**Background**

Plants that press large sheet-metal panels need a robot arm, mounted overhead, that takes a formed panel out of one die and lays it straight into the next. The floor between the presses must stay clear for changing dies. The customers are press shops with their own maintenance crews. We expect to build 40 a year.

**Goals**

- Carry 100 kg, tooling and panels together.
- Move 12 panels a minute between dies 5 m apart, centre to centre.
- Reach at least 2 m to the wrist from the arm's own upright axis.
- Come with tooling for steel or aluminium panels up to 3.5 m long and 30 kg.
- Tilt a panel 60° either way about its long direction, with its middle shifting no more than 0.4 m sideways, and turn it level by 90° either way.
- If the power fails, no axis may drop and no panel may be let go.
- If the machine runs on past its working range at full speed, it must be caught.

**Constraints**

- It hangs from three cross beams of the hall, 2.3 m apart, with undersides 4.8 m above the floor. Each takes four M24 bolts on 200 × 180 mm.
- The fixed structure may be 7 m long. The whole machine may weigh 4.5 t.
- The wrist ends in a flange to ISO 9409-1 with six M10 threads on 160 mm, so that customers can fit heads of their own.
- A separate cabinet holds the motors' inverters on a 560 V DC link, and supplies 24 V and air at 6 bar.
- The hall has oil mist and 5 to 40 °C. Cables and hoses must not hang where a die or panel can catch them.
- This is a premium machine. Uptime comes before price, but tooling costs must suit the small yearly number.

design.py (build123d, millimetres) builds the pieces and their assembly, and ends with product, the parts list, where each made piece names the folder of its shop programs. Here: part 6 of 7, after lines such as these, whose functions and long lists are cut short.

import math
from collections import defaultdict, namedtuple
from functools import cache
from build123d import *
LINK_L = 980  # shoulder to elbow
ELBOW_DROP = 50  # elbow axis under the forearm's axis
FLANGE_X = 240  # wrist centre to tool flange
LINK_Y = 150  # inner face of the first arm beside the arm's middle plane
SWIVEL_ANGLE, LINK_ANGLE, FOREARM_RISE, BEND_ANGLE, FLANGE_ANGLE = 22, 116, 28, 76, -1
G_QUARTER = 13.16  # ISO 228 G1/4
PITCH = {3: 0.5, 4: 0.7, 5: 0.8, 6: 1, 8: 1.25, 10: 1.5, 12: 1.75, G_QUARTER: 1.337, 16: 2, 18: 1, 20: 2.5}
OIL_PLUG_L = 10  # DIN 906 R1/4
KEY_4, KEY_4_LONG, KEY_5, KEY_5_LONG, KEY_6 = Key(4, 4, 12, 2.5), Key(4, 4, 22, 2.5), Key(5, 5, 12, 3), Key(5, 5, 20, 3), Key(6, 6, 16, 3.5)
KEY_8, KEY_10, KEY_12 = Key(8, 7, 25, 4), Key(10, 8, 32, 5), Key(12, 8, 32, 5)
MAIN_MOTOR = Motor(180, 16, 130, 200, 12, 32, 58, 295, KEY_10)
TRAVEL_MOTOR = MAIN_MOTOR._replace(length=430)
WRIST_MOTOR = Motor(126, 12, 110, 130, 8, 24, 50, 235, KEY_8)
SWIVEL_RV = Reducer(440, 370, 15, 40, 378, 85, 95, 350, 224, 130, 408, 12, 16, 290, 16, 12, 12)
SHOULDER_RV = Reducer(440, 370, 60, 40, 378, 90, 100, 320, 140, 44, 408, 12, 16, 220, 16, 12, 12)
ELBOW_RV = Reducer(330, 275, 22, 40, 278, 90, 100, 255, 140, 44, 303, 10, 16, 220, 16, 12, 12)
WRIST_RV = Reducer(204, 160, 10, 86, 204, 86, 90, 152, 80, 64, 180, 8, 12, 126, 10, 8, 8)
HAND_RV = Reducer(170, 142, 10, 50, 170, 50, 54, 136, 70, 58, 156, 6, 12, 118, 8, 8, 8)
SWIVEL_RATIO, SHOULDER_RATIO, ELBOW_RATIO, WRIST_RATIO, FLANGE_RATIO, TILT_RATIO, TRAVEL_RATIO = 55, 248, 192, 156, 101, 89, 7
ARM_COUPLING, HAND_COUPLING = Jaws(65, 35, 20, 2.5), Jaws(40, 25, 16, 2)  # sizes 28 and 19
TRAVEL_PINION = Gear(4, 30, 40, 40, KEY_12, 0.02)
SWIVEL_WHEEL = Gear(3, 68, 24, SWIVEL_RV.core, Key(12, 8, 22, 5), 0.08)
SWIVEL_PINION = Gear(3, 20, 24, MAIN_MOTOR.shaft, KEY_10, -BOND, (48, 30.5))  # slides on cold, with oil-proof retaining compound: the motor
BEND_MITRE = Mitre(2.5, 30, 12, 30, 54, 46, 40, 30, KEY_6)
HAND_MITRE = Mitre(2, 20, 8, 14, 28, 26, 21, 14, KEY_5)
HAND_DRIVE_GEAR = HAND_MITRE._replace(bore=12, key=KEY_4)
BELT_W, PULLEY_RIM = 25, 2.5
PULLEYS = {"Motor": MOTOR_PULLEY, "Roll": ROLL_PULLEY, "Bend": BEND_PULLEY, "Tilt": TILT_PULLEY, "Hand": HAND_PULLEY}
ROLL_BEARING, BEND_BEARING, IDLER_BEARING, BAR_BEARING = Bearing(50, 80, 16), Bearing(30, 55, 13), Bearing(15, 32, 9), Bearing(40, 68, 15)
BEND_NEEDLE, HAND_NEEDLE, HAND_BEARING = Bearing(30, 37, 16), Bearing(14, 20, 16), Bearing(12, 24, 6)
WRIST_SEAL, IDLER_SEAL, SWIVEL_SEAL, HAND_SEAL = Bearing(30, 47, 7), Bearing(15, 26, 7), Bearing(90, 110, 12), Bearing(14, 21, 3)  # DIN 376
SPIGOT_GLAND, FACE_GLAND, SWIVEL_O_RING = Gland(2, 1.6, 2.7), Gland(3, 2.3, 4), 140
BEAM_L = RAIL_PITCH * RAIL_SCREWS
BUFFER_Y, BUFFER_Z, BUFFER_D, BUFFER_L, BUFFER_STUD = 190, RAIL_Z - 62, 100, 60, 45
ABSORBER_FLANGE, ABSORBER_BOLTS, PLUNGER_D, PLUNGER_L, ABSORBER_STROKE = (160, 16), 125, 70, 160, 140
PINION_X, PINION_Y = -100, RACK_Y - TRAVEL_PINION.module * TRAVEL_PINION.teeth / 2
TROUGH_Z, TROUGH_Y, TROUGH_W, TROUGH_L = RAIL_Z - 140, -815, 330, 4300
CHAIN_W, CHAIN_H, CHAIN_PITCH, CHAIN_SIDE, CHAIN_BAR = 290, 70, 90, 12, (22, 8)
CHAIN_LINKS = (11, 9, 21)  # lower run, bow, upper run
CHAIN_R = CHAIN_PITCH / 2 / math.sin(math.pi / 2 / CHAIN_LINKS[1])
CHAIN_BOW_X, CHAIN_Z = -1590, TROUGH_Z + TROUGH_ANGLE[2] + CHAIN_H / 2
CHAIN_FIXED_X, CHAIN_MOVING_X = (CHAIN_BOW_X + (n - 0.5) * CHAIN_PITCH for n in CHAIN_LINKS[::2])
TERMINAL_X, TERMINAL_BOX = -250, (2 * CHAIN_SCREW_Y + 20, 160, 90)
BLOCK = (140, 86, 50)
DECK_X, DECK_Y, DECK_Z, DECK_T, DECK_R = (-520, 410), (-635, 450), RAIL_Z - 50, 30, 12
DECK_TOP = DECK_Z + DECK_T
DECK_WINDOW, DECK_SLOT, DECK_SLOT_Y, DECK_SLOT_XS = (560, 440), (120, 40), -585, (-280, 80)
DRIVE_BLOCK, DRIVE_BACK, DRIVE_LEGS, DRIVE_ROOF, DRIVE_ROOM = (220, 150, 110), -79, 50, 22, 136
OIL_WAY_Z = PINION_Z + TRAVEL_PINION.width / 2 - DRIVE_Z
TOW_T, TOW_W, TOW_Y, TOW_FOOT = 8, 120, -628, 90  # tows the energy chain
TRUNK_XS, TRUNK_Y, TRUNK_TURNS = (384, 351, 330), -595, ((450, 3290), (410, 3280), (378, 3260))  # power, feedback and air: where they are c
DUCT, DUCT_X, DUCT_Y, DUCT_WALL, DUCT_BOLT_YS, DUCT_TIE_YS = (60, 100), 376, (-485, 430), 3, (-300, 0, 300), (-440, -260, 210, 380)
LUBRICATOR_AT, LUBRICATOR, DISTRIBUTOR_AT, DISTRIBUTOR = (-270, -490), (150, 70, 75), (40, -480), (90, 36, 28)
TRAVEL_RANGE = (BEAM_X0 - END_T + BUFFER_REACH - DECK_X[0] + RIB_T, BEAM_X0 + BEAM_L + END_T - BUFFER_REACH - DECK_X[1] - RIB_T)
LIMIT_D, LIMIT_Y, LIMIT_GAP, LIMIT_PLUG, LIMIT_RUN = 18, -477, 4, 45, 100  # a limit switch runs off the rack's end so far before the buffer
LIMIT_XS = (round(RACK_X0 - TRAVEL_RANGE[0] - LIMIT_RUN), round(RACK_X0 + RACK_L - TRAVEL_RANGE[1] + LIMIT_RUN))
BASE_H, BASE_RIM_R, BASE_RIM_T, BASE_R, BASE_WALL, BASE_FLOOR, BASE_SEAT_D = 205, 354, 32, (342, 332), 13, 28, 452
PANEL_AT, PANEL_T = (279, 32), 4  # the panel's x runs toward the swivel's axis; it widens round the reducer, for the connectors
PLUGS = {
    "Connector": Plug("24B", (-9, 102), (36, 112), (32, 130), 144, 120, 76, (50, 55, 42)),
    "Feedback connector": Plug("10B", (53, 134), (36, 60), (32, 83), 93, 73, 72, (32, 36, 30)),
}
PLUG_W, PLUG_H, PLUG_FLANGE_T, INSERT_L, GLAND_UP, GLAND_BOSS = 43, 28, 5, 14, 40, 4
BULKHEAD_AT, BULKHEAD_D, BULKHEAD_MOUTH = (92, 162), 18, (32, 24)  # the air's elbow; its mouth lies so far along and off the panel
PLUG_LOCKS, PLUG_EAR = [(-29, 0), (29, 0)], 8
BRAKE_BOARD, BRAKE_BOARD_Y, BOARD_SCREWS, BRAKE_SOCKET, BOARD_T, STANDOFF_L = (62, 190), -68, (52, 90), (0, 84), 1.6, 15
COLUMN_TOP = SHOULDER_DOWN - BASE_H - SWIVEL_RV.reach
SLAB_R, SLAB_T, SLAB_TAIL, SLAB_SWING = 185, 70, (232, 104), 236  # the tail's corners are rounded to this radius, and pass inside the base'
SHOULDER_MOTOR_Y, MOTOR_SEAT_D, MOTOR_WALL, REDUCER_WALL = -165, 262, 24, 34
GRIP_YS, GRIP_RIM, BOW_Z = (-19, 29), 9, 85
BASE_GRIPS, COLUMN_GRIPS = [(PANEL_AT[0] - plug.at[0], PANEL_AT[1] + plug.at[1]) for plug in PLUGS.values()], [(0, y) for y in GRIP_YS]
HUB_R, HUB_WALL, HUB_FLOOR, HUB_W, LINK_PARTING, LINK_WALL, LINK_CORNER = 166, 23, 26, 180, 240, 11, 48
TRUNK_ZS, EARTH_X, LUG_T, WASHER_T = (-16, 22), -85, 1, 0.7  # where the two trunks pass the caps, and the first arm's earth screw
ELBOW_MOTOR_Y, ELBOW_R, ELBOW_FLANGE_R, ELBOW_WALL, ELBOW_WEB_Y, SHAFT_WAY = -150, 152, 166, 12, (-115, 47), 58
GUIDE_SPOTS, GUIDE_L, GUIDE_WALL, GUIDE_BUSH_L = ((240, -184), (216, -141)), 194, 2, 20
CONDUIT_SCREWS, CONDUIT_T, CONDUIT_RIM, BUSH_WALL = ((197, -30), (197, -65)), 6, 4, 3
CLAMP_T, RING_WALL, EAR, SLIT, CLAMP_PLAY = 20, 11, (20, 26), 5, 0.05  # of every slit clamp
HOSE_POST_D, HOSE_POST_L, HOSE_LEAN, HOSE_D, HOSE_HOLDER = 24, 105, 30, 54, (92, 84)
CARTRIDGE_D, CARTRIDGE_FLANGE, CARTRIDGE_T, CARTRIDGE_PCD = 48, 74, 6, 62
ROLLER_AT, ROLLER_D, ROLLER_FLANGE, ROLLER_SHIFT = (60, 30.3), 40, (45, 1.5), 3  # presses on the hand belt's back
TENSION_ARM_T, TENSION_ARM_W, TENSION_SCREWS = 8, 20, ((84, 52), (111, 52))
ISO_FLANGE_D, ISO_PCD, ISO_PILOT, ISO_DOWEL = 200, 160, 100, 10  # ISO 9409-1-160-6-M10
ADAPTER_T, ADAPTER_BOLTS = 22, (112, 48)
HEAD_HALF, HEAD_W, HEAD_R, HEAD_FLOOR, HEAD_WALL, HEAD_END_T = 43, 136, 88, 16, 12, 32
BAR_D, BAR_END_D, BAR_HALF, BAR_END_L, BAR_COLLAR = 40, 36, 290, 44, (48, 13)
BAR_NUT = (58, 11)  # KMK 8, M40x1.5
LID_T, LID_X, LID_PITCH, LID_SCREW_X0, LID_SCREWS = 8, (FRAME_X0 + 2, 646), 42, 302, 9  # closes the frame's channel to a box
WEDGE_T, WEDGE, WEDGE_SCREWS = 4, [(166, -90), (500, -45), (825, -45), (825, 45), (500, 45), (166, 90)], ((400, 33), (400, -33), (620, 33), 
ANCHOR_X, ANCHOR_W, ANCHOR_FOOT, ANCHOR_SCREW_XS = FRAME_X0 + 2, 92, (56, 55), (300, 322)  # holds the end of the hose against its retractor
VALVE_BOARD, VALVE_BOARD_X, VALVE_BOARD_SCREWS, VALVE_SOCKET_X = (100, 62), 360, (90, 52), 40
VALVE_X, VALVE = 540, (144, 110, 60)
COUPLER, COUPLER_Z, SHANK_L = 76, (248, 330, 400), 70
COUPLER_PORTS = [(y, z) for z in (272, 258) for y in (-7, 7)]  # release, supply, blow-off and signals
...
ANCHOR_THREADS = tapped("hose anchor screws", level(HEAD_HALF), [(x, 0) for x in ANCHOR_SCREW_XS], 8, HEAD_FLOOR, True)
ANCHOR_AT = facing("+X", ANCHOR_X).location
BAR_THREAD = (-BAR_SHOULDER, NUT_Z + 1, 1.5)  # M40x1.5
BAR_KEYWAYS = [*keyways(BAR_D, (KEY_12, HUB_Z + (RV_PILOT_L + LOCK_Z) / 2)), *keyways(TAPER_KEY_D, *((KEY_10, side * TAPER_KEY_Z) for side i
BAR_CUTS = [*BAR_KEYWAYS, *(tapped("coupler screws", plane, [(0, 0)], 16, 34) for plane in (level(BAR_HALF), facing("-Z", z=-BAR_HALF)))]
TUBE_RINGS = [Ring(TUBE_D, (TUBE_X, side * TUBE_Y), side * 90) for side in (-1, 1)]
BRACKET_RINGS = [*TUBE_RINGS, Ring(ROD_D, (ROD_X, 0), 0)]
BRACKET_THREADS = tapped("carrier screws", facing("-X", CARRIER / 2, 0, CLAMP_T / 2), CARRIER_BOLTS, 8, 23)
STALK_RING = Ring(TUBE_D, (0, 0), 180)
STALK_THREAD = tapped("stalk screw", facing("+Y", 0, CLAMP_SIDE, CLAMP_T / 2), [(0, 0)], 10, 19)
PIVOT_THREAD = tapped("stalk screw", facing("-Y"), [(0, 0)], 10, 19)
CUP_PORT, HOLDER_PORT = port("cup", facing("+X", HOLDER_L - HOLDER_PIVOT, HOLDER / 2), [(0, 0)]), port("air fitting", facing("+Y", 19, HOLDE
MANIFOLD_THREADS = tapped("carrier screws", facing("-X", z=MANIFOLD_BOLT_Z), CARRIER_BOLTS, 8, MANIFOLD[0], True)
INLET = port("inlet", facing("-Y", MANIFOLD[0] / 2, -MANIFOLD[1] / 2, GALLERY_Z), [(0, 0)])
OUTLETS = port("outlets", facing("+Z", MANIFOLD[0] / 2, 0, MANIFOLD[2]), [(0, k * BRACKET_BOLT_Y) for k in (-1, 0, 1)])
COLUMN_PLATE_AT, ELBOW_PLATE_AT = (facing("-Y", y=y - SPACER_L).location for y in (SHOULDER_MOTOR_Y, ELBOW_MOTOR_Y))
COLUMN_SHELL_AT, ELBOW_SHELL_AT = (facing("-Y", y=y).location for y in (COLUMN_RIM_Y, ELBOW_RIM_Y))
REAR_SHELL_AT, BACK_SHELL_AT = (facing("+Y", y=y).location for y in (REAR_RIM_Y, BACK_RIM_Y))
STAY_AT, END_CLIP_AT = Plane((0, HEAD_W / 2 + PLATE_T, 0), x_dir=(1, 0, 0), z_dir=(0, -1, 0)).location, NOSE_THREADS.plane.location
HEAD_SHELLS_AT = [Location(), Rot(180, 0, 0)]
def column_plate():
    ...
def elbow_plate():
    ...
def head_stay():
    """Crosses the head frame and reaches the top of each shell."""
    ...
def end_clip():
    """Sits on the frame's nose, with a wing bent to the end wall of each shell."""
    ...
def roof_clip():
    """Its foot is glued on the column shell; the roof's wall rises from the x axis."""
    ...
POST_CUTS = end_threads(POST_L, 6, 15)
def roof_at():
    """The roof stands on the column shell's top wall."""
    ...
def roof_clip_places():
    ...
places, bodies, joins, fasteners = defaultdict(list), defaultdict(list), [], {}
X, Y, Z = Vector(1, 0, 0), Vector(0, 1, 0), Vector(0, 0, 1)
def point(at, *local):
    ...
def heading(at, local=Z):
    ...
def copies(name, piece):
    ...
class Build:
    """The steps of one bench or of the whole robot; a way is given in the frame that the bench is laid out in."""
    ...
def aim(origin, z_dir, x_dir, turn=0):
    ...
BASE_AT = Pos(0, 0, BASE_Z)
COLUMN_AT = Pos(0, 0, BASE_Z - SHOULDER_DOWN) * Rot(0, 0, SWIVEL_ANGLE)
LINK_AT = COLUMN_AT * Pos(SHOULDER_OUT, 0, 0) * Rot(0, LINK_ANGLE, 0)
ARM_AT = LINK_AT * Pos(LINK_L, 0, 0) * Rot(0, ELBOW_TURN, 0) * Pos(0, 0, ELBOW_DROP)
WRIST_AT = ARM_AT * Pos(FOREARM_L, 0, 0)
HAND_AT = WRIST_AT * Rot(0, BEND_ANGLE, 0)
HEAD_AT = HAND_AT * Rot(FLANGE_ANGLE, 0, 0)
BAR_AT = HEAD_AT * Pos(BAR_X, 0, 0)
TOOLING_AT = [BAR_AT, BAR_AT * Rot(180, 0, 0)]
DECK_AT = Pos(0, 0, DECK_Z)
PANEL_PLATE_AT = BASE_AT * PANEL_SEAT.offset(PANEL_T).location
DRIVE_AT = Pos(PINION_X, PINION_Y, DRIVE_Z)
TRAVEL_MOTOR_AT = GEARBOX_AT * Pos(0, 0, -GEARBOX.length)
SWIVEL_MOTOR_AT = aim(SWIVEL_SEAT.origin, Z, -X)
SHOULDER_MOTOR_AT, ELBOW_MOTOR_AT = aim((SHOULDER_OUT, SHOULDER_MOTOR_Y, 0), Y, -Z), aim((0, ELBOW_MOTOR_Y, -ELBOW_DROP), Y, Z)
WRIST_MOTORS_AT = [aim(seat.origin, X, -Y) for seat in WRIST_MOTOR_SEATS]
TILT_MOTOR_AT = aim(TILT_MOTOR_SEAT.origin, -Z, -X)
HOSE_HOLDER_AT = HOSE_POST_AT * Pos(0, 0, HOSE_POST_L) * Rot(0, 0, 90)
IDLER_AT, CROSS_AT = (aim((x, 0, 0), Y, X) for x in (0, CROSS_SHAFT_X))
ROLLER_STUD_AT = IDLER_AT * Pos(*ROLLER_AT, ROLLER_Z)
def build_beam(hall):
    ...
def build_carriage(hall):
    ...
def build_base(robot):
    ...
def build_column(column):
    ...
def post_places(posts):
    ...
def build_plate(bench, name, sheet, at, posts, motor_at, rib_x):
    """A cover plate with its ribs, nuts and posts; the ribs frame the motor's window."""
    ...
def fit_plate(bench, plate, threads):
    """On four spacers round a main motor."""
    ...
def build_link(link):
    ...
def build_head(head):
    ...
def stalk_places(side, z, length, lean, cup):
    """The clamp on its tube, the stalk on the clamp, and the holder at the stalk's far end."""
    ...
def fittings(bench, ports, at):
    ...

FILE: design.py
def build_tooling(arm, hand):
    """One tooling arm; hand is 1 or -1, so that the two stand as mirror images."""
    arm.put("Coupler shank")
    carrier = arm.put("Carrier", Pos(0, 0, COUPLER_Z[2]), Z, SHANK_L + 10)
    arm.put("Crush block", Pos(0, 0, CRUSH_BLOCK_Z), Z, 100)
    brackets = []
    for z in BRACKET_ZS:
        brackets.append(arm.put("Tube bracket", Pos(0, 0, z), X, 50))
        arm.screws(BRACKET_THREADS, CARRIER, 110, Pos(0, 0, z))
    manifold = Pos(CARRIER / 2, 0, MANIFOLD_Z)
    arm.put("Manifold", manifold, X, 200)
    arm.screws(MANIFOLD_THREADS, CARRIER, 110, manifold)
    arm.put("Carrier plug", Pos(0, 0, COUPLER_Z[2] + CARRIER_L), Z, END_PLUG_L + 2, join=("press", carrier))
    fittings(arm, INLET, manifold)
    fittings(arm, OUTLETS, manifold)
    ejector = Pos(ROD_X, 0, EJECTOR_Z)
    arm.put("Ejector", ejector, X, 100)
    arm.put("Guard rod", Pos(ROD_X, 0, ROD_Z), -Z, ROD_L, join=("clamp", *brackets))
    arm.put("Set screw M8x12", ejector * facing("+Y", y=ROD_D / 2 + 12).location, Y, 20)
    tubes = arm.several("Tooling tube", [Pos(TUBE_X, side * TUBE_Y, TUBE_Z) for side in (-1, 1)], Z, 400, join=("clamp", *brackets))
    arm.put("Tube tie", Pos(0, 0, TUBE_TIE_Z), Z, TUBE_L, join=("clamp", *tubes))
    for z, rings in (*((z, BRACKET_RINGS) for z in BRACKET_ZS), (TUBE_TIE_Z, TUBE_RINGS)):
        for clamp in rings:
            arm.screws(ring_screw(clamp), (EAR[1] + SLIT) / 2, 25, Pos(0, 0, z))
    for name, (side, *sizes) in reversed(list(zip(("Long stalk", "Short stalk", "Middle stalk"), STALKS))):
        side *= hand
        clamp, stalk, holder = stalk_places(side, *sizes)
        arm.put("Stalk clamp", clamp, Z, TUBE_Z + TUBE_L - sizes[0] + CLAMP_T, join=("clamp", tubes[side > 0]))
        arm.screws(ring_screw(STALK_RING), (EAR[1] + SLIT) / 2, 25, clamp)
        arm.put("Friction shim", clamp * STALK_THREAD.plane.location, Y * side, 10)
        cup = arm.bench(f"{name.lower()} {hand}")
        cup.put(name, stalk)
        cup.put("Cup holder", holder, Y * side, 40)
        cup.screws(PIVOT_THREAD, STALK_FLAT, 30, holder)
        cup.put("Suction cup", holder * CUP_PORT.plane.location, heading(holder, X), 30)
        fittings(cup, HOLDER_PORT, holder)
        arm.fit(cup, Y * side, 100)
        arm.screws(STALK_THREAD, STALK_FLAT + FRICTION_SHIM[1], 30, clamp)
    for side, tube in zip((-1, 1), tubes):
        for end, way in ((TUBE_Z, -Z), (TUBE_Z + TUBE_L, Z)):
            arm.put("Tube plug", aim((TUBE_X, side * TUBE_Y, end), way, X), way, END_PLUG_L + 2, join=("press", tube))

def build_covers(hall):
    column = Build(COLUMN_AT, "column")
    fit_plate(column, build_plate(column, "Column plate", column_plate(), COLUMN_PLATE_AT, COLUMN_POSTS, SHOULDER_MOTOR_AT, COLUMN_RIB_X), SHOULDER_CUTS[2])
    column.put("Rear shell", REAR_SHELL_AT, -X, 700)
    for post in post_places(COLUMN_POSTS):
        column.shell_screws(POST_CUTS[1:], COLUMN_PLATE_AT * post)
    shell = column.bench("column cover")
    white = shell.put("Column shell", COLUMN_SHELL_AT)
    clips = [roof_at() * place for place in roof_clip_places()]
    for clip in clips:
        shell.sheet("Roof clip", roof_clip(), clip, Z, 50, ("glue", white))
    column.fit(shell, -Y, 300)
    column.shell_screws(column_plate().holes[:-1], COLUMN_PLATE_AT)
    column.put("Roof", roof_at(), path=column.path(Z * 52, -Y * 700))
    for clip in clips:
        column.shell_screws(roof_clip().holes, clip)

    arm = Build(ARM_AT, "arm")
    cover = arm.bench("elbow cover", ELBOW_SHELL_AT)
    liner = cover.put("Elbow liner")
    for name in ("Upper elbow shell", "Lower elbow shell"):
        cover.put(name, Location(), Z, 280, join=("glue", liner))
    arm.fit(cover, -Y, 300)
    arm.shell_screws(elbow_plate().holes[: len(ELBOW_TABS)], ELBOW_PLATE_AT)

    head = Build(HEAD_AT, "head")
    head.put("Hose anchor", ANCHOR_AT, Z, 100)
    head.screws(ANCHOR_THREADS, CONDUIT_T, 20)
    head.put("Hose bush", ANCHOR_AT * Pos(0, HEAD_HOSE_Z), -X, 30)
    head.sheet("Head stay", head_stay(), STAY_AT, Y, 200)
    head.screws(STAY_THREADS, PLATE_T, 16)
    for threads in WEDGE_THREADS:
        head.several("Spacer", [moved(threads.plane, *spot) for spot in threads.spots], threads.plane.z_dir, 60)
        head.put("Wedge panel", threads.plane.offset(SPACER_L), threads.plane.z_dir, 30)
        head.screws(threads, SPACER_L + WEDGE_T, 60, head="Button screw")
    head.sheet("End clip", end_clip(), END_CLIP_AT, X, 30)
    head.screws(NOSE_THREADS, PLATE_T, 14)
    for k, (name, at) in enumerate(zip(("Upper head shell", "Lower head shell"), HEAD_SHELLS_AT)):
        head.put(name, at, heading(at), 340)
        head.shell_screws(head_stay().holes[k : k + 1], STAY_AT)
        head.shell_screws(end_clip().holes[k : k + 1], END_CLIP_AT)
    hall.steps += column.steps + arm.steps + head.steps


def build_robot():
    hall = Build()
    build_beam(hall)
    build_carriage(hall)
    robot = hall.bench("robot", body="carriage")
    build_base(robot)
    column, link = Build(COLUMN_AT, "column"), Build(LINK_AT, "link")
    build_column(column)
    build_link(link)
    robot.steps += column.steps + link.steps
    robot.dowels("Base", level(0), BASE_CUTS[6].spots, 16, 40, BASE_AT)
    hall.fit(robot, -Z, 600)
    for turn in (0, 180):
        hall.screws(RISER_THREADS, FOOT_GRIP, 80, BASE_AT * Rot(0, 0, turn), "carriage")
    for name, plug in reversed(PLUGS.items()):
        hall.put(f"{name} hood", PANEL_PLATE_AT * Pos(*plug.at), body="carriage", path=hall.path(-Z * 25, Y * 300))
        hall.screws(LOCK_THREADS, PLUG_EAR, 20, PANEL_PLATE_AT * Pos(*plug.at), "carriage")

    flange, head = Build(HEAD_AT, "head"), Build(HEAD_AT, "head", "head")
    flange_at = facing("+X", FLANGE_X - TOOL_FLANGE_T)
    flange.dowels("Tool flange", level(TOOL_FLANGE_T), ISO_DOWEL_SPOT, ISO_DOWEL, 24, flange_at)
    build_head(head)
    flange.fit(head, X, 200)
    flange.screws(ISO_THREADS, ADAPTER_T, 45, flange_at, aside=300)
    hall.steps += flange.steps
    build_covers(hall)
    for at, hand in zip(TOOLING_AT, (1, -1)):
        bar = Build(at, "bar")
        bar.key(BAR_KEYWAYS[1], Location(), then=Z * 100)
        bar.put("Coupler master", Location(), Z, 100)
        bar.screws(BAR_CUTS[-2], 10, 40)
        arm = bar.bench(f"tooling {hand}")
        build_tooling(arm, hand)
        bar.fit(arm, Z, 100)
        hall.steps += bar.steps
    return hall.steps


# ================================================================ what the pieces are
WHITE, YELLOW, BLACK, DARK, GREY, BRIGHT = "white paint", "#f2cf1d paint", "black paint", "#34363b paint", "#b4bac6 paint", "anodised aluminium"
SHELL_WHITE, SHELL_DARK = "#f1f1f6 plastic", "#34363b plastic"
STEEL, IRON, CAST_ALUMINIUM, ALUMINIUM, SHEET_ALUMINIUM = "structural steel S355", "ductile iron", "aluminium A356", "aluminium 6061-T6", "aluminium 5052-H32"
SHAFT_STEEL, GEAR_STEEL = "alloy steel 42CrMo4", "case-hardening steel 16MnCr5"

MADE = [
    (STEEL, WHITE, "Girder, Cross member, Tie tube, Rail strip, Rack strip, End plate, Hanger, Packing tube, Stop plate, Frame post, Frame bar, Frame foot, Frame arm, Frame gusset, Outer trough side, Inner trough side"),
    (STEEL, YELLOW, "Deck, Riser, Deck rib"),
    (STEEL, BLACK, "Buffer bar, Base panel, Conduit bracket, Large guide tube, Small guide tube"),
    (STEEL, "zinc steel", "Tow arm, Hose anchor, Base trunk plate, Column trunk plate, Tension arm, Gear sleeve"),
    (STEEL, DARK, "Column plate, Elbow plate, Long rib, Cross rib, Head stay, End clip, Roof clip"),
    (IRON, BLACK, "Base"),
    (IRON, WHITE, "Column, Link, Cheek, Flange housing"),
    (CAST_ALUMINIUM, WHITE, "Elbow housing, Motor case, Forearm, Wrist housing"),
    (GEAR_STEEL, "ground steel", "Travel pinion, Swivel wheel, Swivel pinion"),
    (SHAFT_STEEL, "ground steel", "Roll shaft, Bend shaft, Hand shaft, Idler shaft, Bar shaft, Bar hub, Cable pipe"),
    (SHAFT_STEEL, "blackened steel", "Tool flange"),
    (ALUMINIUM, BRIGHT, "Drive block, Wrist spacer, Cartridge, Head adapter, Head frame, Bar sleeve, Spacer, Post, Carrier, Crush block, Tube bracket, Tube tie, Stalk clamp, Tooling tube, Guard rod, Cup holder, Manifold"),
    (ALUMINIUM, "black anodised aluminium", "Hose band, Hose post, Long stalk, Short stalk, Middle stalk"),
    (ALUMINIUM, WHITE, "Wrist cap"),
    (ALUMINIUM, GREY, "Service duct"),
    (SHEET_ALUMINIUM, WHITE, "Link cap"),
    (SHEET_ALUMINIUM, DARK, "Wedge panel"),
    (SHEET_ALUMINIUM, BRIGHT, "Head lid"),
    ("ABS", SHELL_WHITE, "Column shell, Rear shell, Upper elbow shell, Lower elbow shell, Upper head shell, Lower head shell"),
    ("ABS", SHELL_DARK, "Roof, Elbow liner, Upper back shell, Lower back shell"),
    ("PA12", SHELL_WHITE, "Belt guard"),
    ("PA12", SHELL_DARK, "Trunk clamp"),
    ("FR4", "green", "Brake board, Valve board"),
]


def thread(male, d, start, end, pitch=None):
    return {"male": male, "d": d, "pitch": pitch or PITCH[d], "from": start, "to": end}


def threads_of(*cuts):
    return [thread(False, cut.d, point(cut.plane, *spot, 0), point(cut.plane, *spot, -cut.depth)) for cut in cuts for spot in cut.spots]


def bought(name, kg, finish, material="steel", threads=()):
    return {"bought": name, "grams": round(1000 * kg, 1), "finish": finish, "material": material} | ({"threads": list(threads)} if threads else {})


def unit(kind, name, parts):
    """The pieces of one bought unit, as part: (kg, finish, threads)."""
    return {f"{kind} {part}": bought(name, kg, finish, threads=threads) for part, (kg, finish, *threads) in parts.items() for threads in [threads_of(*threads)]}


def reducer(kind, rv, name, kgs, finish=BLACK, tapped_output=True):
    carrier = (kgs[1], "ground steel", *[output_threads(rv)] * tapped_output)
    return unit(f"{kind} reducer", name + ", with main bearings and zero marks, filled and sealed at both ends", {"case": (kgs[0], finish), "carrier": carrier, "input": (kgs[2], "ground steel")})


def motor(kind, name, kgs):
    parts = {part: (kg, "ground steel" if part == "rotor" else BLACK) for part, kg in zip(("stator", "brake", "encoder", "rotor"), kgs)}
    return unit(f"{kind} motor", f"synchronous servo motor {name}, multi-turn absolute encoder, shaft seal and PTC thermal protector", parts)


def bearing(kind, name, kg):
    return unit(f"{kind} bearing", name, {"outer ring": (0.55 * kg, "ground steel"), "inner ring": (0.45 * kg, "ground steel")})


def o_ring(bore, cord):
    return {"bought": f"ORING {bore}x{cord}", "finish": "black rubber", "material": "rubber NBR"}


def bored(d, key):
    return f"bore {d} with keyway {key.w} wide and {key_top(d, key) - d / 2 + 0.3:.1f} deep"


def bought_pieces():
    pulleys = zip(PULLEYS.items(), (0.36, 0.22, 0.32, 0.36, 0.33), ("aluminium",) * 4 + ("steel",))
    hubs = zip(COUPLING_HUBS.items(), (0.28, 0.06))
    absorber = f"hydraulic shock absorber with front flange and spring return, stroke {ABSORBER_STROKE}, 8 kJ, 4 m/s"
    roller = f"flanged tension roller {ROLLER_D} for a belt {BELT_W} wide, on two sealed ball bearings, with stud M10"
    chain = f"energy chain {CHAIN_W} x {CHAIN_H}, pitch {CHAIN_PITCH}, {sum(CHAIN_LINKS)} links, with its floating driver and steel thread inserts"
    belts = {"Wrist": 510, "Hand": 355, "Tilt": 800}
    return {
        **motor("Travel", "14 kW, 560 V, 72 Nm, 200 Nm peak, 4500 rpm, with 24 V spring brake of 120 Nm", (32, 5.5, 1, 12.5)),
        **motor("Main", "6 kW, 560 V, 42 Nm, 126 Nm peak, 4500 rpm, with 24 V spring brake of 70 Nm", (18.5, 4, 1, 7.5)),
        **motor("Wrist", "2.5 kW, 560 V, 11 Nm, 35 Nm peak, 4500 rpm, with 24 V spring brake of 20 Nm", (7.3, 1.5, 0.5, 2.7)),
        **unit("Gearbox", f"planetary gearbox {TRAVEL_RATIO}:1, size 140, 800 Nm", {"case": (14, BLACK, GEARBOX_THREADS), "output": (4.6, "ground steel", GEARBOX_END), "input": (0.9, "ground steel")}),
        **reducer("Swivel", SWIVEL_RV, f"hollow cycloidal reducer {SWIVEL_RATIO}:1, 3100 Nm", (26, 50, 5), "zinc steel", False),
        **reducer("Shoulder", SHOULDER_RV, f"cycloidal reducer {SHOULDER_RATIO}:1, 9000 Nm", (43, 80, 1.5), WHITE),
        **reducer("Elbow", ELBOW_RV, f"cycloidal reducer {ELBOW_RATIO}:1, 4500 Nm", (15, 35, 1.5)),
        **reducer("Roll", WRIST_RV, f"hollow cycloidal reducer {WRIST_RATIO}:1, 1400 Nm", (7.3, 9.5, 1.8), DARK, False),
        **reducer("Bend", WRIST_RV, f"cycloidal reducer {WRIST_RATIO}:1, 1400 Nm", (7.3, 9.5, 2.4), WHITE),
        **reducer("Flange", HAND_RV, f"cycloidal reducer {FLANGE_RATIO}:1, 500 Nm", (3, 5, 1.2), WHITE),
        **reducer("Tilt", HAND_RV, f"hollow cycloidal reducer {TILT_RATIO}:1, 500 Nm", (3, 5, 0.9)),
        **bearing("Roll", "sealed ball bearing 6010, 50 x 80 x 16", 0.26),
        **bearing("Bend", "sealed ball bearing 6006, 30 x 55 x 13", 0.12),
        **bearing("Idler", "sealed ball bearing 6002, 15 x 32 x 9", 0.03),
        **bearing("Hand", "sealed ball bearing 6901, 12 x 24 x 6", 0.011),
        **bearing("Bar", "sealed ball bearing 6008, 40 x 68 x 15", 0.19),
        **{f"{kind} pulley": bought(f"timing pulley HTD 5M, {pulley.teeth} teeth, {BELT_W} wide, {bored(pulley.bore, pulley.key)}, and set screw thread", kg, metal, metal, threads_of(pulley_thread(pulley))) for (kind, pulley), kg, metal in pulleys},
        **{f"{kind} belt": bought(f"timing belt HTD 5M, {BELT_W} wide, endless, {length} long", 4e-6 * length * BELT_W, "black rubber", "rubber") for kind, length in belts.items()},
        **{name: bought(f"hub of a backlash-free jaw coupling {jaws.d}, {bored(bore, key)}, and set screw thread", kg, "aluminium", "aluminium", threads_of(coupling_thread(jaws, bore))) for (name, (jaws, bore, key)), kg in hubs},
        "Hand coupling hub": bought(f"slit steel clamping hub of a backlash-free jaw coupling {HAND_COUPLING.d}, {bored(HAND_BEARING.bore, KEY_4_LONG)}, 29 Nm by friction", 0.22, "blackened steel", threads=threads_of(HUB_THREAD)),
        "Arm coupling spider": bought("spider for a jaw coupling 65, 98 Shore A, 160 Nm", 0.025, "red rubber", "TPU"),
        "Hand coupling spider": bought("spider for a jaw coupling 40, 64 Shore D, 26 Nm, 52 Nm peak", 0.007, "green rubber", "TPU"),
        "Tension roller stud": bought(roller, 0.08, "zinc steel", threads=[thread(True, 10, (0, 0, 0), (0, 0, -TENSION_ARM_T))]),
        "Tension roller": bought(roller, 0.1, "aluminium", "aluminium"),
        **{f"Key {key.w}x{key.length}": bought(f"parallel key DIN6885 A {key.w} x {key.h} x {key.length}, steel C45", 7.5e-6 * key.w * key.h * key.length, "steel") for key in (KEY_4, KEY_4_LONG, KEY_5, KEY_5_LONG, KEY_6, KEY_8, KEY_10, KEY_12)},
        "Large needle bearing": bought("drawn cup needle bearing HK3016.2RS, sealed and greased, 30 x 37 x 16", 0.031, "steel"),
        "Small needle bearing": bought("drawn cup needle bearing HK1416.2RS, sealed and greased, 14 x 20 x 16", 0.013, "steel"),
        "Bend mitre gear": bought(f"spiral mitre gear module 2.5, 30 teeth, hardened, {bored(BEND_MITRE.bore, BEND_MITRE.key)}", 0.36, "ground steel"),
        **{name: bought(f"spiral mitre gear module 2, 20 teeth, hardened, {bored(gear.bore, gear.key)}", 0.07, "ground steel") for name, gear in (("Hand mitre gear", HAND_MITRE), ("Hand drive gear", HAND_DRIVE_GEAR))},
        **{f"{kind} seal": bought(f"radial shaft seal DIN 3760 A {seal.bore} x {seal.od} x {seal.width}, FKM", kg, "black rubber", "rubber FKM") for kind, seal, kg in (("Wrist", WRIST_SEAL, 0.012), ("Idler", IDLER_SEAL, 0.004), ("Swivel", SWIVEL_SEAL, 0.06))},
        "Hand seal": bought("radial shaft seal G 14 x 21 x 3, NBR", 0.001, "black rubber", "rubber NBR"),
        **{f"{kind} O-ring": o_ring(d - 2 * SPIGOT_GLAND.cord, SPIGOT_GLAND.cord) for kind, d in (("Spacer", BEND_BEARING.od), ("Cartridge", CARTRIDGE_D), ("Bend reducer", WRIST_RV.spigot), ("Flange reducer", HAND_RV.spigot))},
        "Swivel motor O-ring": o_ring(SWIVEL_O_RING, FACE_GLAND.cord),
        "Oil plug": bought("taper screw plug DIN 906 R1/4, with thread sealant", 0.008, "zinc steel", threads=[thread(True, G_QUARTER, (0, 0, 0), (0, 0, -OIL_PLUG_L))]),
        "Circlip": bought("circlip DIN 471 30 x 1.5", 0.003, "blackened steel", "spring steel") | {"flexible": True},
        "Bearing shim": bought("shim ring DIN 988 45 x 55, chosen at assembly", 0.003, "steel"),
        "Gear shim": bought("shim rings DIN 988 12 x 18, chosen at assembly", 0.002, "steel"),
        "Motor washer": bought("hardened heavy washer for M6, 14 x 2", 0.002, "zinc steel"),
        "End washer": bought("shaft end washer for M10, 50 x 4", 0.06, "blackened steel"),
        "Locking set": bought("self-centring locking set 40 x 65 x 45, clamped by eight screws M6, 1450 Nm", 0.7, "steel"),
        "Rail": bought(f"profile rail for rollers, size 45, hardened and ground, {BEAM_L} long", 62, "blackened steel"),
        "Runner block": bought("roller runner block size 45, C = 106 kN, preloaded, with wipers", 3.1, "steel", threads=threads_of(BLOCK_THREADS)),
        "Rack": bought("gear rack module 4, hardened and ground, 39 x 39, in five butted lengths, drilled to order", 48, "blackened steel"),
        "Buffer": bought("rubber buffer 100 x 60 with stud M16", 0.7, "black rubber", "rubber", [thread(True, 16, (0, 0, 0), (0, 0, -BUFFER_STUD))]),
        "Shock absorber body": bought(absorber, 7, WHITE),
        "Shock absorber plunger": bought(absorber, 4, "chrome", threads=threads_of(PLUNGER_THREAD)),
        "Limit switch": bought("inductive safety switch M18 x 1, 24 V, range 8, with lock nut and plug", 0.11, "nickel", "brass", [thread(True, LIMIT_D, (0, 0, 0), (0, 0, DECK_T))]),
        "Energy chain": bought(chain, 13, "black plastic", "PA6-GF30", threads_of(CHAIN_THREADS)),
        "Chain driver": bought(chain, 1.2, "black plastic", "PA6-GF30", threads_of(DRIVER_THREADS)),
        "Terminal box": bought("terminal box IP65 with glands, earth stud and air bulkhead, 630 V 63 A", 2.2, "grey paint", "aluminium"),
        "Lubricator": bought("automatic lubricator 24 V 6 W, 250 cm3", 1.2, "aluminium", "aluminium"),
        "Oil distributor": bought("progressive oil distributor, five outlets", 0.4, "zinc steel"),
        **{f"{name} base": bought(f"heavy-duty connector size {plug.size}, bulkhead housing with modular insert", 0.003 * plug.flange, "black paint", "aluminium", threads_of(LOCK_THREADS)) for name, plug in PLUGS.items()},
        **{f"{name} hood": bought(f"heavy-duty connector size {plug.size}, high screw-locked hood with modular insert, side entry and one gland M{plug.gland[0]}", 0.005 * plug.body, "black paint", "aluminium") for name, plug in PLUGS.items()},
        "Air bulkhead": bought("push-in swivel bulkhead elbow M18 x 1, tube 12 to tube 8", 0.06, "nickel", "brass", [thread(True, BULKHEAD_D, (0, 0, 0), (0, 0, -INSERT_L))]),
        "Grommet": bought("split rubber grommet for a 90 hole, for two cables", 0.05, "black rubber", "rubber"),
        "Tube plug": bought("ribbed end plug for round tube 40 x 3", 0.006, "black plastic", "PE"),
        "Carrier plug": bought("ribbed end plug for square tube 90 x 5", 0.04, "black plastic", "PE"),
        "Pipe bush": bought("ribbed edge bush for round tube 90 x 2.5", 0.02, "black plastic", "PE"),
        **{f"{kind} trunk bush": bought(f"split rubber bush for a cable of {d}", 0.0003 * d, "black rubber", "rubber") for kind, d in zip(("Power", "Feedback"), SWIVEL_TRUNK_DS)},
        "Post collar": bought("collar DIN 705 B 24, with a cross hole", 0.1, "blackened steel"),
        "Duct edge": bought("ribbed edge bush for rectangular tube 100 x 60 x 3", 0.014, "black plastic", "PE"),
        "Hose retractor": bought("spring retractor for conduit NW 52, stroke 500", 2.4, "black anodised aluminium", "aluminium", threads_of(RETRACTOR_THREADS)),
        "Cover sleeve": bought("flanged compression limiter for M6, 9 x 4, flange 16", 0.002, "zinc steel"),
        "Friction shim": bought("diamond-coated friction shim for M10, 20 x 0.2", 0.0004, "nickel"),
        "Large conduit bush": bought("split rubber sleeve with flange for conduit NW 36", 0.012, "black rubber", "rubber"),
        "Small conduit bush": bought("split rubber sleeve with flange for conduit NW 26", 0.009, "black rubber", "rubber"),
        "Hose bush": bought("split rubber bush for conduit NW 52", 0.015, "black rubber", "rubber"),
        "Toothed washer": bought("toothed lock washer DIN 6798 A 6.4", 0.0003, "zinc steel"),
        "Earth lug": bought("crimp ring terminal M6 for 6 mm2", 0.002, "nickel", "copper"),
        "Hose holder": bought("conduit holder NW 52 with stud M10", 0.3, "black plastic", "PA6", [thread(True, 10, (0, 0, 0), (0, 0, -16))]),
        "Standoff": bought("hexagon standoff M3 x 15, male and female", 0.003, "brass", "brass", [thread(True, 3, (0, 0, 0), (0, 0, -6)), *threads_of(STANDOFF_THREAD)]),
        "Bar nut": bought("self-locking nut KMK 8, M40 x 1.5", 0.1, "steel", threads=[thread(False, BAR_D, (0, 0, 0), (0, 0, BAR_NUT[1]), BAR_THREAD[2])]),
        "Valve block": bought("valve terminal, seven 3/2 valves, two of them normally open, 24 V 1.5 W each", 1.4, "aluminium", "aluminium"),
        "Coupler master": bought("tooling coupler size 76, spring-locked and air-released, with two air passages, signal contacts and lock sensor", 2.4, "ground steel"),
        "Coupler shank": bought("tooling coupler size 76, spring-locked and air-released, with two air passages, signal contacts and lock sensor", 2.7, "aluminium", "aluminium"),
        "Ejector": bought("compact vacuum ejector with blow-off, check valve, vacuum switch and tube clamp", 0.8, "white plastic", "aluminium", threads_of(EJECTOR_THREAD)),
        "Suction cup": bought("vacuum cup 80, ribbed inside for oily sheet, oil-resistant, G1/4 male with sealing ring", 0.07, "#2b3a9c rubber", "rubber NBR", [thread(True, G_QUARTER, (0, 0, 0), (0, 0, -9))]),
        "Air fitting": bought("push-in fitting G1/4 with sealing ring, for tube 8", 0.02, "nickel", "brass", [thread(True, G_QUARTER, (0, 0, 0), (0, 0, -8))]),
        "Forearm washer": {"bought": "ISO7089 M16"},
        "Clinch nut": {"bought": "CLINCH M6"},
        "Set screw M6x8": {"bought": "ISO4026 M6x8"},
        "Set screw M8x12": {"bought": "ISO4026 M8x12"},
        **fasteners,
    }


def made_pieces():
    pieces = {name: {"folder": name.lower().replace(" ", "_"), "material": material, "finish": finish} for material, finish, names in MADE for name in names.split(", ")}
    pieces["Hose post"]["threads"] = [thread(True, 10, (0, 0, 0), (0, 0, -HOSE_POST_STUD)), *threads_of(HOSE_POST_CUTS[0])]
    pieces["Hose band"]["threads"] = threads_of(BAND_THREAD, ring_screw(BAND_RING))
    return pieces


# ================================================================ how it moves
def hinge(name, on, moves, at, axis=Z, limits=None):
    return {"name": name, "type": "hinge", "on": on, "moves": moves, "at": point(at), "axis": heading(at, axis)} | ({"range": limits} if limits else {})


def shaft(name, on, at, axis=Z):
    return hinge(name, on, name, at, axis)


def geared(follows, drive, ratio, *between, **more):
    return {"follows": follows, "drive": drive, "ratio": ratio, "between": list(between), **more}


def reduced(follows, drive, ratio, kind):
    return geared(follows, drive, ratio, f"{kind} reducer input-1", f"{kind} reducer carrier-1", unit=True)


def belted(follows, drive, belt, *between):
    return {"follows": follows, "drive": drive, "between": list(between), "belt": belt}


def drive(joint, kind, number, rated, peak, speed, **more):
    return {"joint": joint, "by": [f"{kind} motor stator-{number}", f"{kind} motor rotor-{number}"], "rated": rated, "peak": peak, "speed": speed, "brake": True, **more}


# A range is all that the axis itself can do; the controller keeps head and tooling clear of the other links
JOINTS = [
    {"name": "travel", "type": "slide", "on": "frame", "moves": "carriage", "at": point(DECK_AT), "axis": (1, 0, 0), "range": TRAVEL_RANGE},
    hinge("swivel", "carriage", "column", COLUMN_AT, Z, (-180 - SWIVEL_ANGLE, 180 - SWIVEL_ANGLE)),
    hinge("shoulder", "column", "link", LINK_AT, Y, (-110, 25)),
    hinge("elbow", "link", "arm", ARM_AT * Pos(0, 0, -ELBOW_DROP), Y, (-3, 257)),
    hinge("roll", "arm", "wrist", WRIST_AT, X, (-180, 180)),
    hinge("bend", "wrist", "hand", WRIST_AT, Y, (-120 - BEND_ANGLE, 120 - BEND_ANGLE)),
    hinge("flange", "hand", "head", HAND_AT, X, (-180 - FLANGE_ANGLE, 180 - FLANGE_ANGLE)),
    hinge("tilt", "head", "bar", BAR_AT, Z, (-90, 90)),
    shaft("travel pinion", "carriage", DRIVE_AT),
    shaft("travel rotor", "carriage", DRIVE_AT),
    shaft("swivel input", "column", COLUMN_AT),
    shaft("swivel rotor", "column", COLUMN_AT * SWIVEL_MOTOR_AT),
    shaft("shoulder rotor", "column", COLUMN_AT * SHOULDER_MOTOR_AT),
    shaft("elbow rotor", "arm", ARM_AT * ELBOW_MOTOR_AT),
    shaft("roll shaft", "arm", ARM_AT, X),
    shaft("roll rotor", "arm", ARM_AT * WRIST_MOTORS_AT[0]),
    shaft("bend input", "wrist", WRIST_AT, -Y),
    shaft("bend shaft", "wrist", WRIST_AT, -X),
    shaft("bend rotor", "arm", ARM_AT * WRIST_MOTORS_AT[1]),
    shaft("flange input", "hand", HAND_AT, X),
    shaft("cross shaft", "hand", HAND_AT * CROSS_AT),
    shaft("idler", "wrist", WRIST_AT, Y),
    shaft("tension roller", "hand", HAND_AT * ROLLER_STUD_AT),
    shaft("hand shaft", "wrist", WRIST_AT, -X),
    shaft("tilt input", "head", BAR_AT),
    shaft("tilt rotor", "head", HEAD_AT * TILT_MOTOR_AT),
]
# The inner shafts pass the roll and bend axes, so a turn of these also turns the motors of the axes beyond by as much; the controller adds it, and the ratios leave it out
COUPLES = [
    geared("travel pinion", "travel", 360 / (math.pi * TRAVEL_PINION.module * TRAVEL_PINION.teeth), "Travel pinion-1", "Rack-1"),
    geared("travel rotor", "travel pinion", TRAVEL_RATIO, "Gearbox input-1", "Gearbox output-1", unit=True),
    reduced("swivel input", "swivel", -SWIVEL_RATIO, "Swivel"),
    geared("swivel rotor", "swivel input", -SWIVEL_WHEEL.teeth / SWIVEL_PINION.teeth, "Swivel pinion-1", "Swivel wheel-1"),
    reduced("shoulder rotor", "shoulder", SHOULDER_RATIO, "Shoulder"),
    reduced("elbow rotor", "elbow", -ELBOW_RATIO, "Elbow"),
    reduced("roll shaft", "roll", WRIST_RATIO, "Roll"),
    belted("roll rotor", "roll shaft", "Wrist belt-1", "Motor pulley-1", "Roll pulley-1"),
    reduced("bend input", "bend", -WRIST_RATIO, "Bend"),
    geared("bend shaft", "bend input", -1, "Bend mitre gear-1", "Bend mitre gear-2"),
    belted("bend rotor", "bend shaft", "Wrist belt-2", "Motor pulley-2", "Bend pulley-1"),
    reduced("flange input", "flange", FLANGE_RATIO, "Flange"),
    geared("cross shaft", "flange input", -1, "Hand mitre gear-3", "Hand mitre gear-1"),
    belted("idler", "cross shaft", "Hand belt-1", "Hand pulley-1", "Hand pulley-2"),
    belted("tension roller", "cross shaft", "Hand belt-1", "Tension roller-1", "Hand pulley-2") | {"crossed": True},
    geared("hand shaft", "idler", -1, "Hand drive gear-1", "Hand mitre gear-2"),
    reduced("tilt input", "tilt", TILT_RATIO, "Tilt"),
    belted("tilt rotor", "tilt input", "Tilt belt-1", "Motor pulley-3", "Tilt pulley-1"),
]
DRIVES = [
    drive("travel", "Travel", 1, 7500, 13000, 4000),
    drive("swivel", "Main", 1, 3100, 6000, 110),
    drive("shoulder", "Main", 2, 8800, 18000, 105),
    drive("elbow", "Main", 3, 4500, 9000, 110),
    drive("roll", "Wrist", 1, 1400, 2800, 170),
    drive("bend", "Wrist", 2, 1400, 2800, 170, **{"with": "roll"}),
    drive("flange", "Wrist", 3, 500, 1000, 220, **{"with": "roll"}),  # turns with the bend too
    drive("tilt", "Wrist", 4, 500, 1000, 150),
]


# ================================================================ cables, hoses and tubes
CABLE_BLACK, TUBE_BLUE = "black rubber", "#1f7fd0 plastic"


def laid(body, frame, d, *corners):
    """Straight runs between corners, joined by bends of a little over three diameters."""
    corners = [Vector(corner) for corner in corners]
    ways = [(b - a).normalized() for a, b in zip(corners, corners[1:])]
    stops = [(corners[0], ways[0])]
    for corner, before, after in zip(corners[1:], ways, ways[1:]):
        back = BEND_DIAMETERS * d * math.tan(math.radians(before.get_angle(after)) / 2)
        stops += [(corner - before * back, before), (corner + after * back, after)]
    stops.append((corners[-1], ways[-1]))
    return hung(body, frame, *(stop for stop, last in zip(stops, [None, *stops]) if not last or (stop[0] - last[0]).dot(stop[1]) > 1))


def hung(body, frame, *stops):
    """A free curve through points, each with its heading."""
    return [[body, point(frame, *at), heading(frame, Vector(way).normalized())] for at, way in stops]


def cable(d, *legs, finish=CABLE_BLACK):
    return {"d": d, "finish": finish, "through": [stop for leg in legs for stop in leg]}


def lead(body, frame, d, *corners, finish=CABLE_BLACK):
    return cable(d, laid(body, frame, d, *corners), finish=finish)


def sockets(motor, at):
    """The power and the encoder lead of a motor: number, diameter and socket."""
    power = {TRAVEL_MOTOR: TRAVEL_LEAD_D, MAIN_MOTOR: MAIN_LEAD_D, WRIST_MOTOR: WRIST_LEAD_D}[motor]
    return zip((0, 1), (power, ENCODER_D), (Vector(point(at, *mouth)) for mouth in motor_sockets(motor)))


CHAIN_LANES, DUCT_LANES = (-70, -30, -5), ((4, -23), (-10, 12), (-10, 33))  # power, feedback and air: across the chain, and from the duct's middle
LOOP_Y = 590  # of the loop from the duct to the base

def chain_cables():
    """From the terminal box through the energy chain, and down the tow arm 37 mm clear of the trough, to the base's connectors, the travel motor, the lubricator and the limit switches."""
    hall, top, end, duct_z = Location(), CHAIN_Z + 2 * CHAIN_R, CHAIN_MOVING_X + CHAIN_PITCH / 2, DECK_Z - DUCT[1] / 2

    def in_chain(y):
        bow = (((CHAIN_BOW_X, y, CHAIN_Z), -X), ((CHAIN_BOW_X - CHAIN_R, y, CHAIN_Z + CHAIN_R), Z), ((CHAIN_BOW_X, y, top), X))
        return hung("frame", hall, ((TERMINAL_X - TERMINAL_BOX[1] / 2, y, CHAIN_Z), -X), *bow)

    found = []
    mouths = [*(point(PANEL_PLATE_AT * Pos(*plug.at), *gland_mouth(plug)) for plug in PLUGS.values()), point(PANEL_PLATE_AT * Pos(*BULKHEAD_AT), 0, *BULKHEAD_MOUTH)]
    for d, lane, x, (out, down), (aside, up), mouth, finish in zip((*CHAIN_DS, AIR_MAIN_D), CHAIN_LANES, TRUNK_XS, TRUNK_TURNS, DUCT_LANES, map(Vector, mouths), (CABLE_BLACK, CABLE_BLACK, TUBE_BLUE)):
        y, duct_x, z = TROUGH_Y + lane, DUCT_X + aside, duct_z + up
        clamped = laid("carriage", hall, d, (end, y, top), (out, y, top), (x, TRUNK_Y, down), (x, TRUNK_Y, z), (duct_x, DUCT_Y[0] + 15, z))
        loop = hung("carriage", hall, ((duct_x, DUCT_Y[0] + 90, z), Y), ((duct_x, DUCT_Y[1], z), Y), (((duct_x + mouth.X) / 2, LOOP_Y + up, (z + mouth.Z) / 2), (mouth.X - duct_x, 0, mouth.Z - z)), ((mouth.X, 410, mouth.Z), -Y), (mouth, -Y))
        found.append(cable(d, in_chain(y), clamped, loop, finish=finish))
    for k, d, socket in sockets(TRAVEL_MOTOR, TRAVEL_MOTOR_AT):
        y, x = TROUGH_Y + 25 + 25 * k, end + 110 - 25 * k
        found.append(cable(d, in_chain(y), laid("carriage", hall, d, (end, y, top), (x, y, top), (x, socket.Y, top), (socket.X, socket.Y, top), socket)))
    low = DECK_Z - LIMIT_PLUG - 40
    ends = [[(LUBRICATOR_AT[0], DECK_SLOT_Y, DECK_Z - 25), (LUBRICATOR_AT[0], LUBRICATOR_AT[1] - LUBRICATOR[1] / 2, DECK_Z - 25)]]
    ends += [[(x, DECK_SLOT_Y, low), (x, LIMIT_Y, low), (x, LIMIT_Y, DECK_Z - LIMIT_PLUG)] for x in LIMIT_XS]
    for k, run in enumerate(ends):
        x, y, out, inside = DECK_SLOT_XS[1] + 16 + 14 * k, TROUGH_Y + 90 - 12 * k, end + 48 + 10 * k, TOW_Y + 24 + 10 * k
        slot_way = (end, y, top), (out, y, top), (out, inside, top - 12), (x, DECK_SLOT_Y, DECK_TOP + 60), (x, DECK_SLOT_Y, low if k else DECK_Z - 60)
        found.append(cable(SIGNAL_D, in_chain(y), laid("carriage", hall, SIGNAL_D, *slot_way, *run)))
    return found


def oil_lines():
    """From the lubricator to the distributor, and up through the deck's slot to each runner block and the pinion."""
    z, (x0, y0) = -DISTRIBUTOR[2] / 2 - 3, DISTRIBUTOR_AT
    feed = (LUBRICATOR_AT[0] + LUBRICATOR[0] / 2 - 20, y0, z), (x0 - DISTRIBUTOR[0] / 2 + 20, y0, z)
    nipples = [(x - math.copysign(BLOCK[0] / 2, x), y, DECK_T + 8) for x, y in BLOCK_PLACES] + [(PINION_X + DRIVE_ROOM / 2, PINION_Y, DECK_T + OIL_WAY_Z)]
    found = [lead("carriage", DECK_AT, OIL_D, *feed)]
    for k, (x, y, over) in enumerate(nipples):
        port, lane = x0 - 20 + 10 * k, DECK_SLOT_XS[1] - 48 + 12 * k
        rise = (port, y0 - DISTRIBUTOR[1] / 2, z), (port, y0 - 50, z), (lane, DECK_SLOT_Y, z), (lane, DECK_SLOT_Y, over)
        found.append(lead("carriage", DECK_AT, OIL_D, *rise, (lane, y, over), (x, y, over)))
    return found


PIPE_LANES, COLUMN_LANES, BREAK_OUT_Z = (-14, 22), (-12, 19), COLUMN_TOP - SLAB_T - SPACER_L - CONDUIT_T - 5  # power and feedback; the leads of the column's motors leave the trunks under their grip


def arm_trunks():
    """Power, and feedback with air: from the connectors in a bow to the swivel's pipe, through the first arm, and round the elbow in conduits."""
    found, outer, inserts = [], LINK_Y + HUB_W + 20, [Vector(*spot, INSERT_L - PANEL_T - BASE_H) for spot in BASE_GRIPS]
    for d, start, y, lane in zip(SWIVEL_TRUNK_DS, inserts, GRIP_YS, PIPE_LANES):
        pipe_x, pipe_y, _ = point(COLUMN_AT, 0, lane)
        bow = laid("carriage", BASE_AT, d, start, (start.X, start.Y, BOW_Z), (pipe_x, pipe_y, BOW_Z), (pipe_x, pipe_y, -BASE_H))[:-1]
        found.append(cable(d, bow, hung("column", COLUMN_AT, ((0, lane, COLUMN_TOP + 20), -Z), ((0, y, BREAK_OUT_Z + 15), -Z), ((0, y, BREAK_OUT_Z), -Z))))
    for d, conduit, y, side, beside in zip(LINK_TRUNK_DS, CONDUIT_DS, GRIP_YS, COLUMN_LANES, TRUNK_ZS):
        grommet, z = Vector(point(COLUMN_AT.inverse() * LINK_AT, 0, 0, beside)), 85 + 1.3 * side
        column = laid("column", COLUMN_AT, d, (0, y, BREAK_OUT_Z), (0, y, BREAK_OUT_Z - 16), (36, side, z), (36, outer + BEND_DIAMETERS * d + side, z))[:-1]
        turn = hung("column", COLUMN_AT, ((36, outer + side + 12, z), Y), ((165, outer + 135 + side, z / 2), grommet - Vector(36, 0, z)))
        link = laid("link", LINK_AT, d, (0, outer + 10, beside), (0, LINK_PARTING, beside), (LINK_L, LINK_PARTING, beside), (LINK_L, outer + 10, beside))
        found.append(cable(d, column, turn, link))
        found.append(cable(conduit, link[-1:], hung("arm", ARM_AT, *ELBOW_LOOPS[side > 0], (conduit_end(side > 0, CONDUIT_T + GUIDE_L + BUSH_WALL), -Y), (conduit_end(side > 0, -15), -Y))))
    lug = Vector(point(EARTH_THREAD.plane, 19, 0, 3))
    found.append(lead("link", LINK_AT, EARTH_D, (150, LINK_PARTING, TRUNK_ZS[0]), (-35, LINK_PARTING, TRUNK_ZS[0]), (-35, lug.Y, 0), lug, finish="#7fb52a rubber"))  # breaks out of the power trunk
    brakes, air = Vector(point(PANEL_SEAT, BRAKE_SOCKET[0], BRAKE_BOARD_Y + BRAKE_SOCKET[1], -STANDOFF_L - BOARD_T)), Vector(point(PANEL_SEAT, *BULKHEAD_AT, PANEL_T - INSERT_L))
    power, feedback = (insert + Z * 40 for insert in inserts)
    found.append(lead("carriage", BASE_AT, SIGNAL_D, power, (brakes.X, brakes.Y, power.Z), brakes))
    return [*found, lead("carriage", BASE_AT, AIR_D, air, (air.X, air.Y, feedback.Z), feedback, finish=TUBE_BLUE)]


ELBOW_LOOPS = [
    [((-65, 550, -160), (0, 0.3, -1)), ((85, 525, -300), (0.7, -0.3, 0.1))],
    [((-55, 490, -175), (-0.1, 0.1, -0.9)), ((45, 490, -285), (1, -0.2, 0))],
]


def conduit_end(k, out):
    """A point on a guide tube's axis, so far out from the bracket's seat."""
    x, z = GUIDE_SPOTS[k]
    return Vector(x, CONDUIT_THREADS.plane.origin.Y + out, z)


def column_leads():
    """Break out of the trunks under their grip."""
    found = []
    for k, d, socket in sockets(MAIN_MOTOR, SWIVEL_MOTOR_AT):
        y, z = -125 - 20 * k, 195 + 20 * k
        found.append(lead("column", COLUMN_AT, d, (0, GRIP_YS[k], BREAK_OUT_Z), (0, GRIP_YS[k], z), (0, y, z), (socket.X, y, z), (socket.X, socket.Y, z), socket))
    for k, d, socket in sockets(MAIN_MOTOR, SHOULDER_MOTOR_AT):
        x, y, z = 150 - 20 * k, SHOULDER_MOTOR_Y - 13 - 16 * k, 215 - 20 * k
        found.append(lead("column", COLUMN_AT, d, (0, GRIP_YS[k], BREAK_OUT_Z), (0, GRIP_YS[k], z), (25, y, z), (x, y, z), (x, y, socket.Z), (socket.X, y, socket.Z), socket))
    return found


def elbow_leads():
    """Break out of the conduits in the back shell, and run behind the cover plate."""
    found, y, ends = [], ELBOW_MOTOR_Y - 22, [conduit_end(k, 0) for k in (0, 1)]

    def under(k, z, lane=y):
        return ends[k], ends[k] - Y * 50, (ends[k].X, lane, z)

    for k, d, socket in sockets(MAIN_MOTOR, ELBOW_MOTOR_AT):
        found.append(lead("arm", ARM_AT, d, *under(k, -160), (ends[k].X, y, 165 - 20 * k), (socket.X, y, 165 - 20 * k), (socket.X, y, socket.Z), socket))
    for n, at in enumerate(WRIST_MOTORS_AT):
        for k, d, socket in sockets(WRIST_MOTOR, at):
            z, lane, x = -160 - 10 * n, y + 10 - 20 * k, socket.X + 60 + 15 * k
            rise = [(x, lane, z), (x, lane, socket.Z)] if n != 1 else [(x + 90, lane, z), (x, lane + 10, socket.Z)]
            found.append(lead("arm", ARM_AT, d, *under(k, z, lane), *rise, (x, socket.Y, socket.Z), socket))
    for k, d, off, finish in HEAD_SUPPLY:
        x, lane, mouth, bow = 135 - 5 * k, y - off[0], Vector(HOSE_X, HOSE_EXIT[0] + off[0], HOSE_EXIT[1] + off[1]), SLACK_X - off[0]
        low = 194 + 0.6 * off[1]
        back = (x, lane, 90), (x, lane, low), (RETRACTOR_X[0] + 90, lane, low), (RETRACTOR_X[0], lane, mouth.Z)
        found.append(lead("arm", ARM_AT, d, *under(k, -150 + off[1], lane), *back, (bow, lane, mouth.Z), (bow, mouth.Y, mouth.Z), mouth, finish=finish))
    return found


HOSE_X, HEAD_HOSE_X, SLACK_X = -260, ANCHOR_X + 20, -560  # where the hose ends on the retractor's slider and in the head; the bow of its leads, which follows the slider
HEAD_SUPPLY = [(0, WRIST_LEAD_D, (10, 10), CABLE_BLACK), (1, ENCODER_D, (-10, 10), CABLE_BLACK), (1, SIGNAL_D, (-10, -10), CABLE_BLACK), (1, AIR_D, (10, -10), TUBE_BLUE)]  # conduit, diameter, place in the hose


def head_hose():
    holder = point(HOSE_HOLDER_AT, 0, 0, HOSE_HOLDER[0] / 2 + 8)
    arm = hung("arm", ARM_AT, ((HOSE_X, *HOSE_EXIT), X), ((340, *HOSE_EXIT), X), (Vector(holder) - X * 45, X), (Vector(holder) + X * 30, X))
    wrist = hung("wrist", WRIST_AT, ((-60, -85, 185), (1, 0.35, -0.5)), ((130, -25, 65), (1, 0.25, -1)))
    return cable(HOSE_D, arm, wrist, hung("head", HEAD_AT, ((HEAD_SHELL.rim[0][0] - 10, 0, HEAD_HOSE_Z), X), ((HEAD_HOSE_X, 0, HEAD_HOSE_Z), X)))


def head_leads():
    found, mouths = [], [Vector(ANCHOR_X, off[0], HEAD_HOSE_Z + off[1]) for _, _, off, _ in HEAD_SUPPLY]
    for k, d, socket in sockets(WRIST_MOTOR, TILT_MOTOR_AT):
        found.append(lead("head", HEAD_AT, d, mouths[k], (318 + 16 * k, mouths[k].Y, mouths[k].Z), (318 + 16 * k, socket.Y, 100), (socket.X, socket.Y, 100), socket))
    side, lid = -HEAD_W / 2 - 22, -HEAD_HALF - LID_T
    low, board_z, back = lid - VALVE[2] + 10, lid - STANDOFF_L - BOARD_T, VALVE_X - VALVE[0] / 2 + 20
    found += [
        lead("head", HEAD_AT, SIGNAL_D, mouths[2], mouths[2] + X * 36, (300, side, 120), (300, side, low), (VALVE_BOARD_X - VALVE_SOCKET_X, 0, low), (VALVE_BOARD_X - VALVE_SOCKET_X, 0, board_z)),
        lead("head", HEAD_AT, AIR_D, mouths[3], mouths[3] + X * 42, (320, side, 120), (320, side, low), (back - 60, -35, low), (back, -35, low), finish=TUBE_BLUE),
        lead("head", HEAD_AT, SIGNAL_D, (VALVE_BOARD_X + VALVE_SOCKET_X, 0, board_z), (VALVE_BOARD_X + VALVE_SOCKET_X, 0, low), (back, 0, low)),
    ]
    for k, (y, z) in enumerate(COUPLER_PORTS):  # each hangs in an L, which has slack for the whole tilt
        d, finish = (AIR_D, TUBE_BLUE) if k < 3 else (SIGNAL_D, CABLE_BLACK)
        x = VALVE_X + 8 + 12 * k
        up = [(x, -VALVE[1] / 2, low), (x, side, low), (x, side, 100), (x, y, 180), (x, y, z), (x + 40, y, z)]
        x = back + 15 + 16 * (k // 2)
        down = [(x, y, lid - VALVE[2]), (x, y, -z), (x + 40, y, -z)]
        for run in (up, down):
            found.append(cable(d, laid("head", HEAD_AT, d, *run)[:-1], hung("bar", BAR_AT, ((-COUPLER / 2, y, run[-1][2]), X)), finish=finish))
    return found


def tooling_tubes(at, hand):
    """Supply, blow-off and the vacuum switch's lead from the coupler to the ejector, and vacuum from there through the manifold to each cup."""
    x, half, inlet = ROD_X + 62, EJECTOR[2] / 2, Vector(CARRIER / 2, 0, MANIFOLD_Z) + INLET.plane.origin
    to_ejector = lambda side, x, z: [(0, side * COUPLER / 2, z), (0, side * 80, z), (x, side * 20, z), (x, side * 20, EJECTOR_Z - half)]
    runs = [
        [(-COUPLER / 2, 20, 355), (-70, 20, 355), (-62, 40, 850), (x, 40, 850), (x, 20, 760), (x, 20, EJECTOR_Z + half)],
        to_ejector(-1, x, 355),
        [(x, -20, EJECTOR_Z + half), (x, -20, inlet.Z), inlet + Vector(55, -55, 0), inlet - Y * 55, inlet - Y * 6],
    ]
    for k, (side, z, length, lean, cup) in enumerate(STALKS):
        _, stalk, holder = stalk_places(side * hand, z, length, lean, cup)
        outlet, fitting = Vector(inlet.X, (0, -1, 1)[k] * hand * BRACKET_BOLT_Y, MANIFOLD_Z + MANIFOLD[2]), holder * HOLDER_PORT.plane.location
        along = [outlet + Z * 6, outlet + Z * 70, (inlet.X + 6 * k, side * hand * (95 + 15 * k), TUBE_TIE_Z), (inlet.X + 6 * k, side * hand * 150, z - 30)][: 4 if k == 0 else 3]
        runs.append([*along, point(stalk, 0, side * hand * 85, -45), point(fitting, 0, 0, 55), point(fitting, 0, 0, 6)])
    return [lead("bar", at, SIGNAL_D, *to_ejector(1, x - 13, 370)), *(lead("bar", at, AIR_D, *run, finish=TUBE_BLUE) for run in runs)]


def cables():
    tubes = [tube for at, hand in zip(TOOLING_AT, (1, -1)) for tube in tooling_tubes(at, hand)]
    return [*chain_cables(), *oil_lines(), *arm_trunks(), *column_leads(), *elbow_leads(), head_hose(), *head_leads(), *tubes]


def carrying(travel, swivel, link, forearm, roll=0, tilt=0):
    """The joints' values with the head plumb and the bar across the line; link and forearm are angles below the level."""
    shoulder = link - LINK_ANGLE
    return {"travel": travel, "swivel": swivel - SWIVEL_ANGLE, "shoulder": shoulder, "elbow": forearm + FOREARM_RISE - shoulder, "roll": roll, "bend": 90 - forearm - BEND_ANGLE, "flange": 90 + swivel - FLANGE_ANGLE, "tilt": tilt}


FLOWS = [  # through the bores of a manifold and of a cup holder
    {"of": "air", "bore": 5, "in": point(at, *mouth), "out": point(at, *end)}
    for at, mouth, end in (
        (BAR_AT * Pos(CARRIER / 2, 0, MANIFOLD_Z), OUTLETS.plane.origin - Z * 10, INLET.plane.origin + Y * 10),
        (BAR_AT * stalk_places(*STALKS[0])[2], CUP_PORT.plane.origin - X * 10, HOLDER_PORT.plane.origin - Y * 10),
    )
]
# One long, unhurried transfer. At 15 parts a minute between dies 5.6 m apart, the carriage runs 3 m and the arm swings 100 degrees, drawn in on the way:
# loaded out and empty back, with 0.3 s at each die, that takes 95 % of the rated force of the travel and of the rated torque of the swivel
SHOW = [
    {"move": carrying(600, 0, 80, -20), "seconds": 1.0},  # turn the bar across the line
    {"move": carrying(1500, 0, 56, -8), "seconds": 0.9},  # enter the open die
    {"move": carrying(1500, 0, 60, 2), "seconds": 0.4},  # lower the cups on the part
    {"move": carrying(1200, 0, 66, -14), "seconds": 0.6},  # lift it and withdraw
    {"move": carrying(0, -90, 120, 10), "seconds": 1.4},  # travel, and swing through with the arm drawn in
    {"move": carrying(-1200, -180, 66, -14), "seconds": 1.4},
    {"move": carrying(-1500, -180, 58, -2, 8, 20), "seconds": 0.6},  # turn the part and lay it in the next die
    {"move": carrying(-1100, -180, 80, -20), "seconds": 0.7},  # leave the die
]


if __name__ == "__main__":
    order = build_robot()
    assembly = Compound(children=[
        *copies("Girder", make_girder()),  # Girder
        *copies("Cross member", make_cross_member()),  # Cross member
        *copies("Tie tube", make_tie_tube()),  # Tie tube
        *copies("Rack strip", make_rack_strip()),  # Rack strip
        *copies("Rail strip", make_rail_strip()),  # Rail strip
        *copies("End plate", make_end_plate()),  # End plate
        *copies("Hanger", make_hanger()),  # Hanger
        *copies("Packing tube", make_packing_tube()),  # Packing tube
        *copies("Frame foot", make_frame_foot()),  # Frame foot
        *copies("Frame bar", make_frame_bar()),  # Frame bar
        *copies("Frame post", make_frame_post()),  # Frame post
        *copies("Frame arm", make_frame_arm()),  # Frame arm
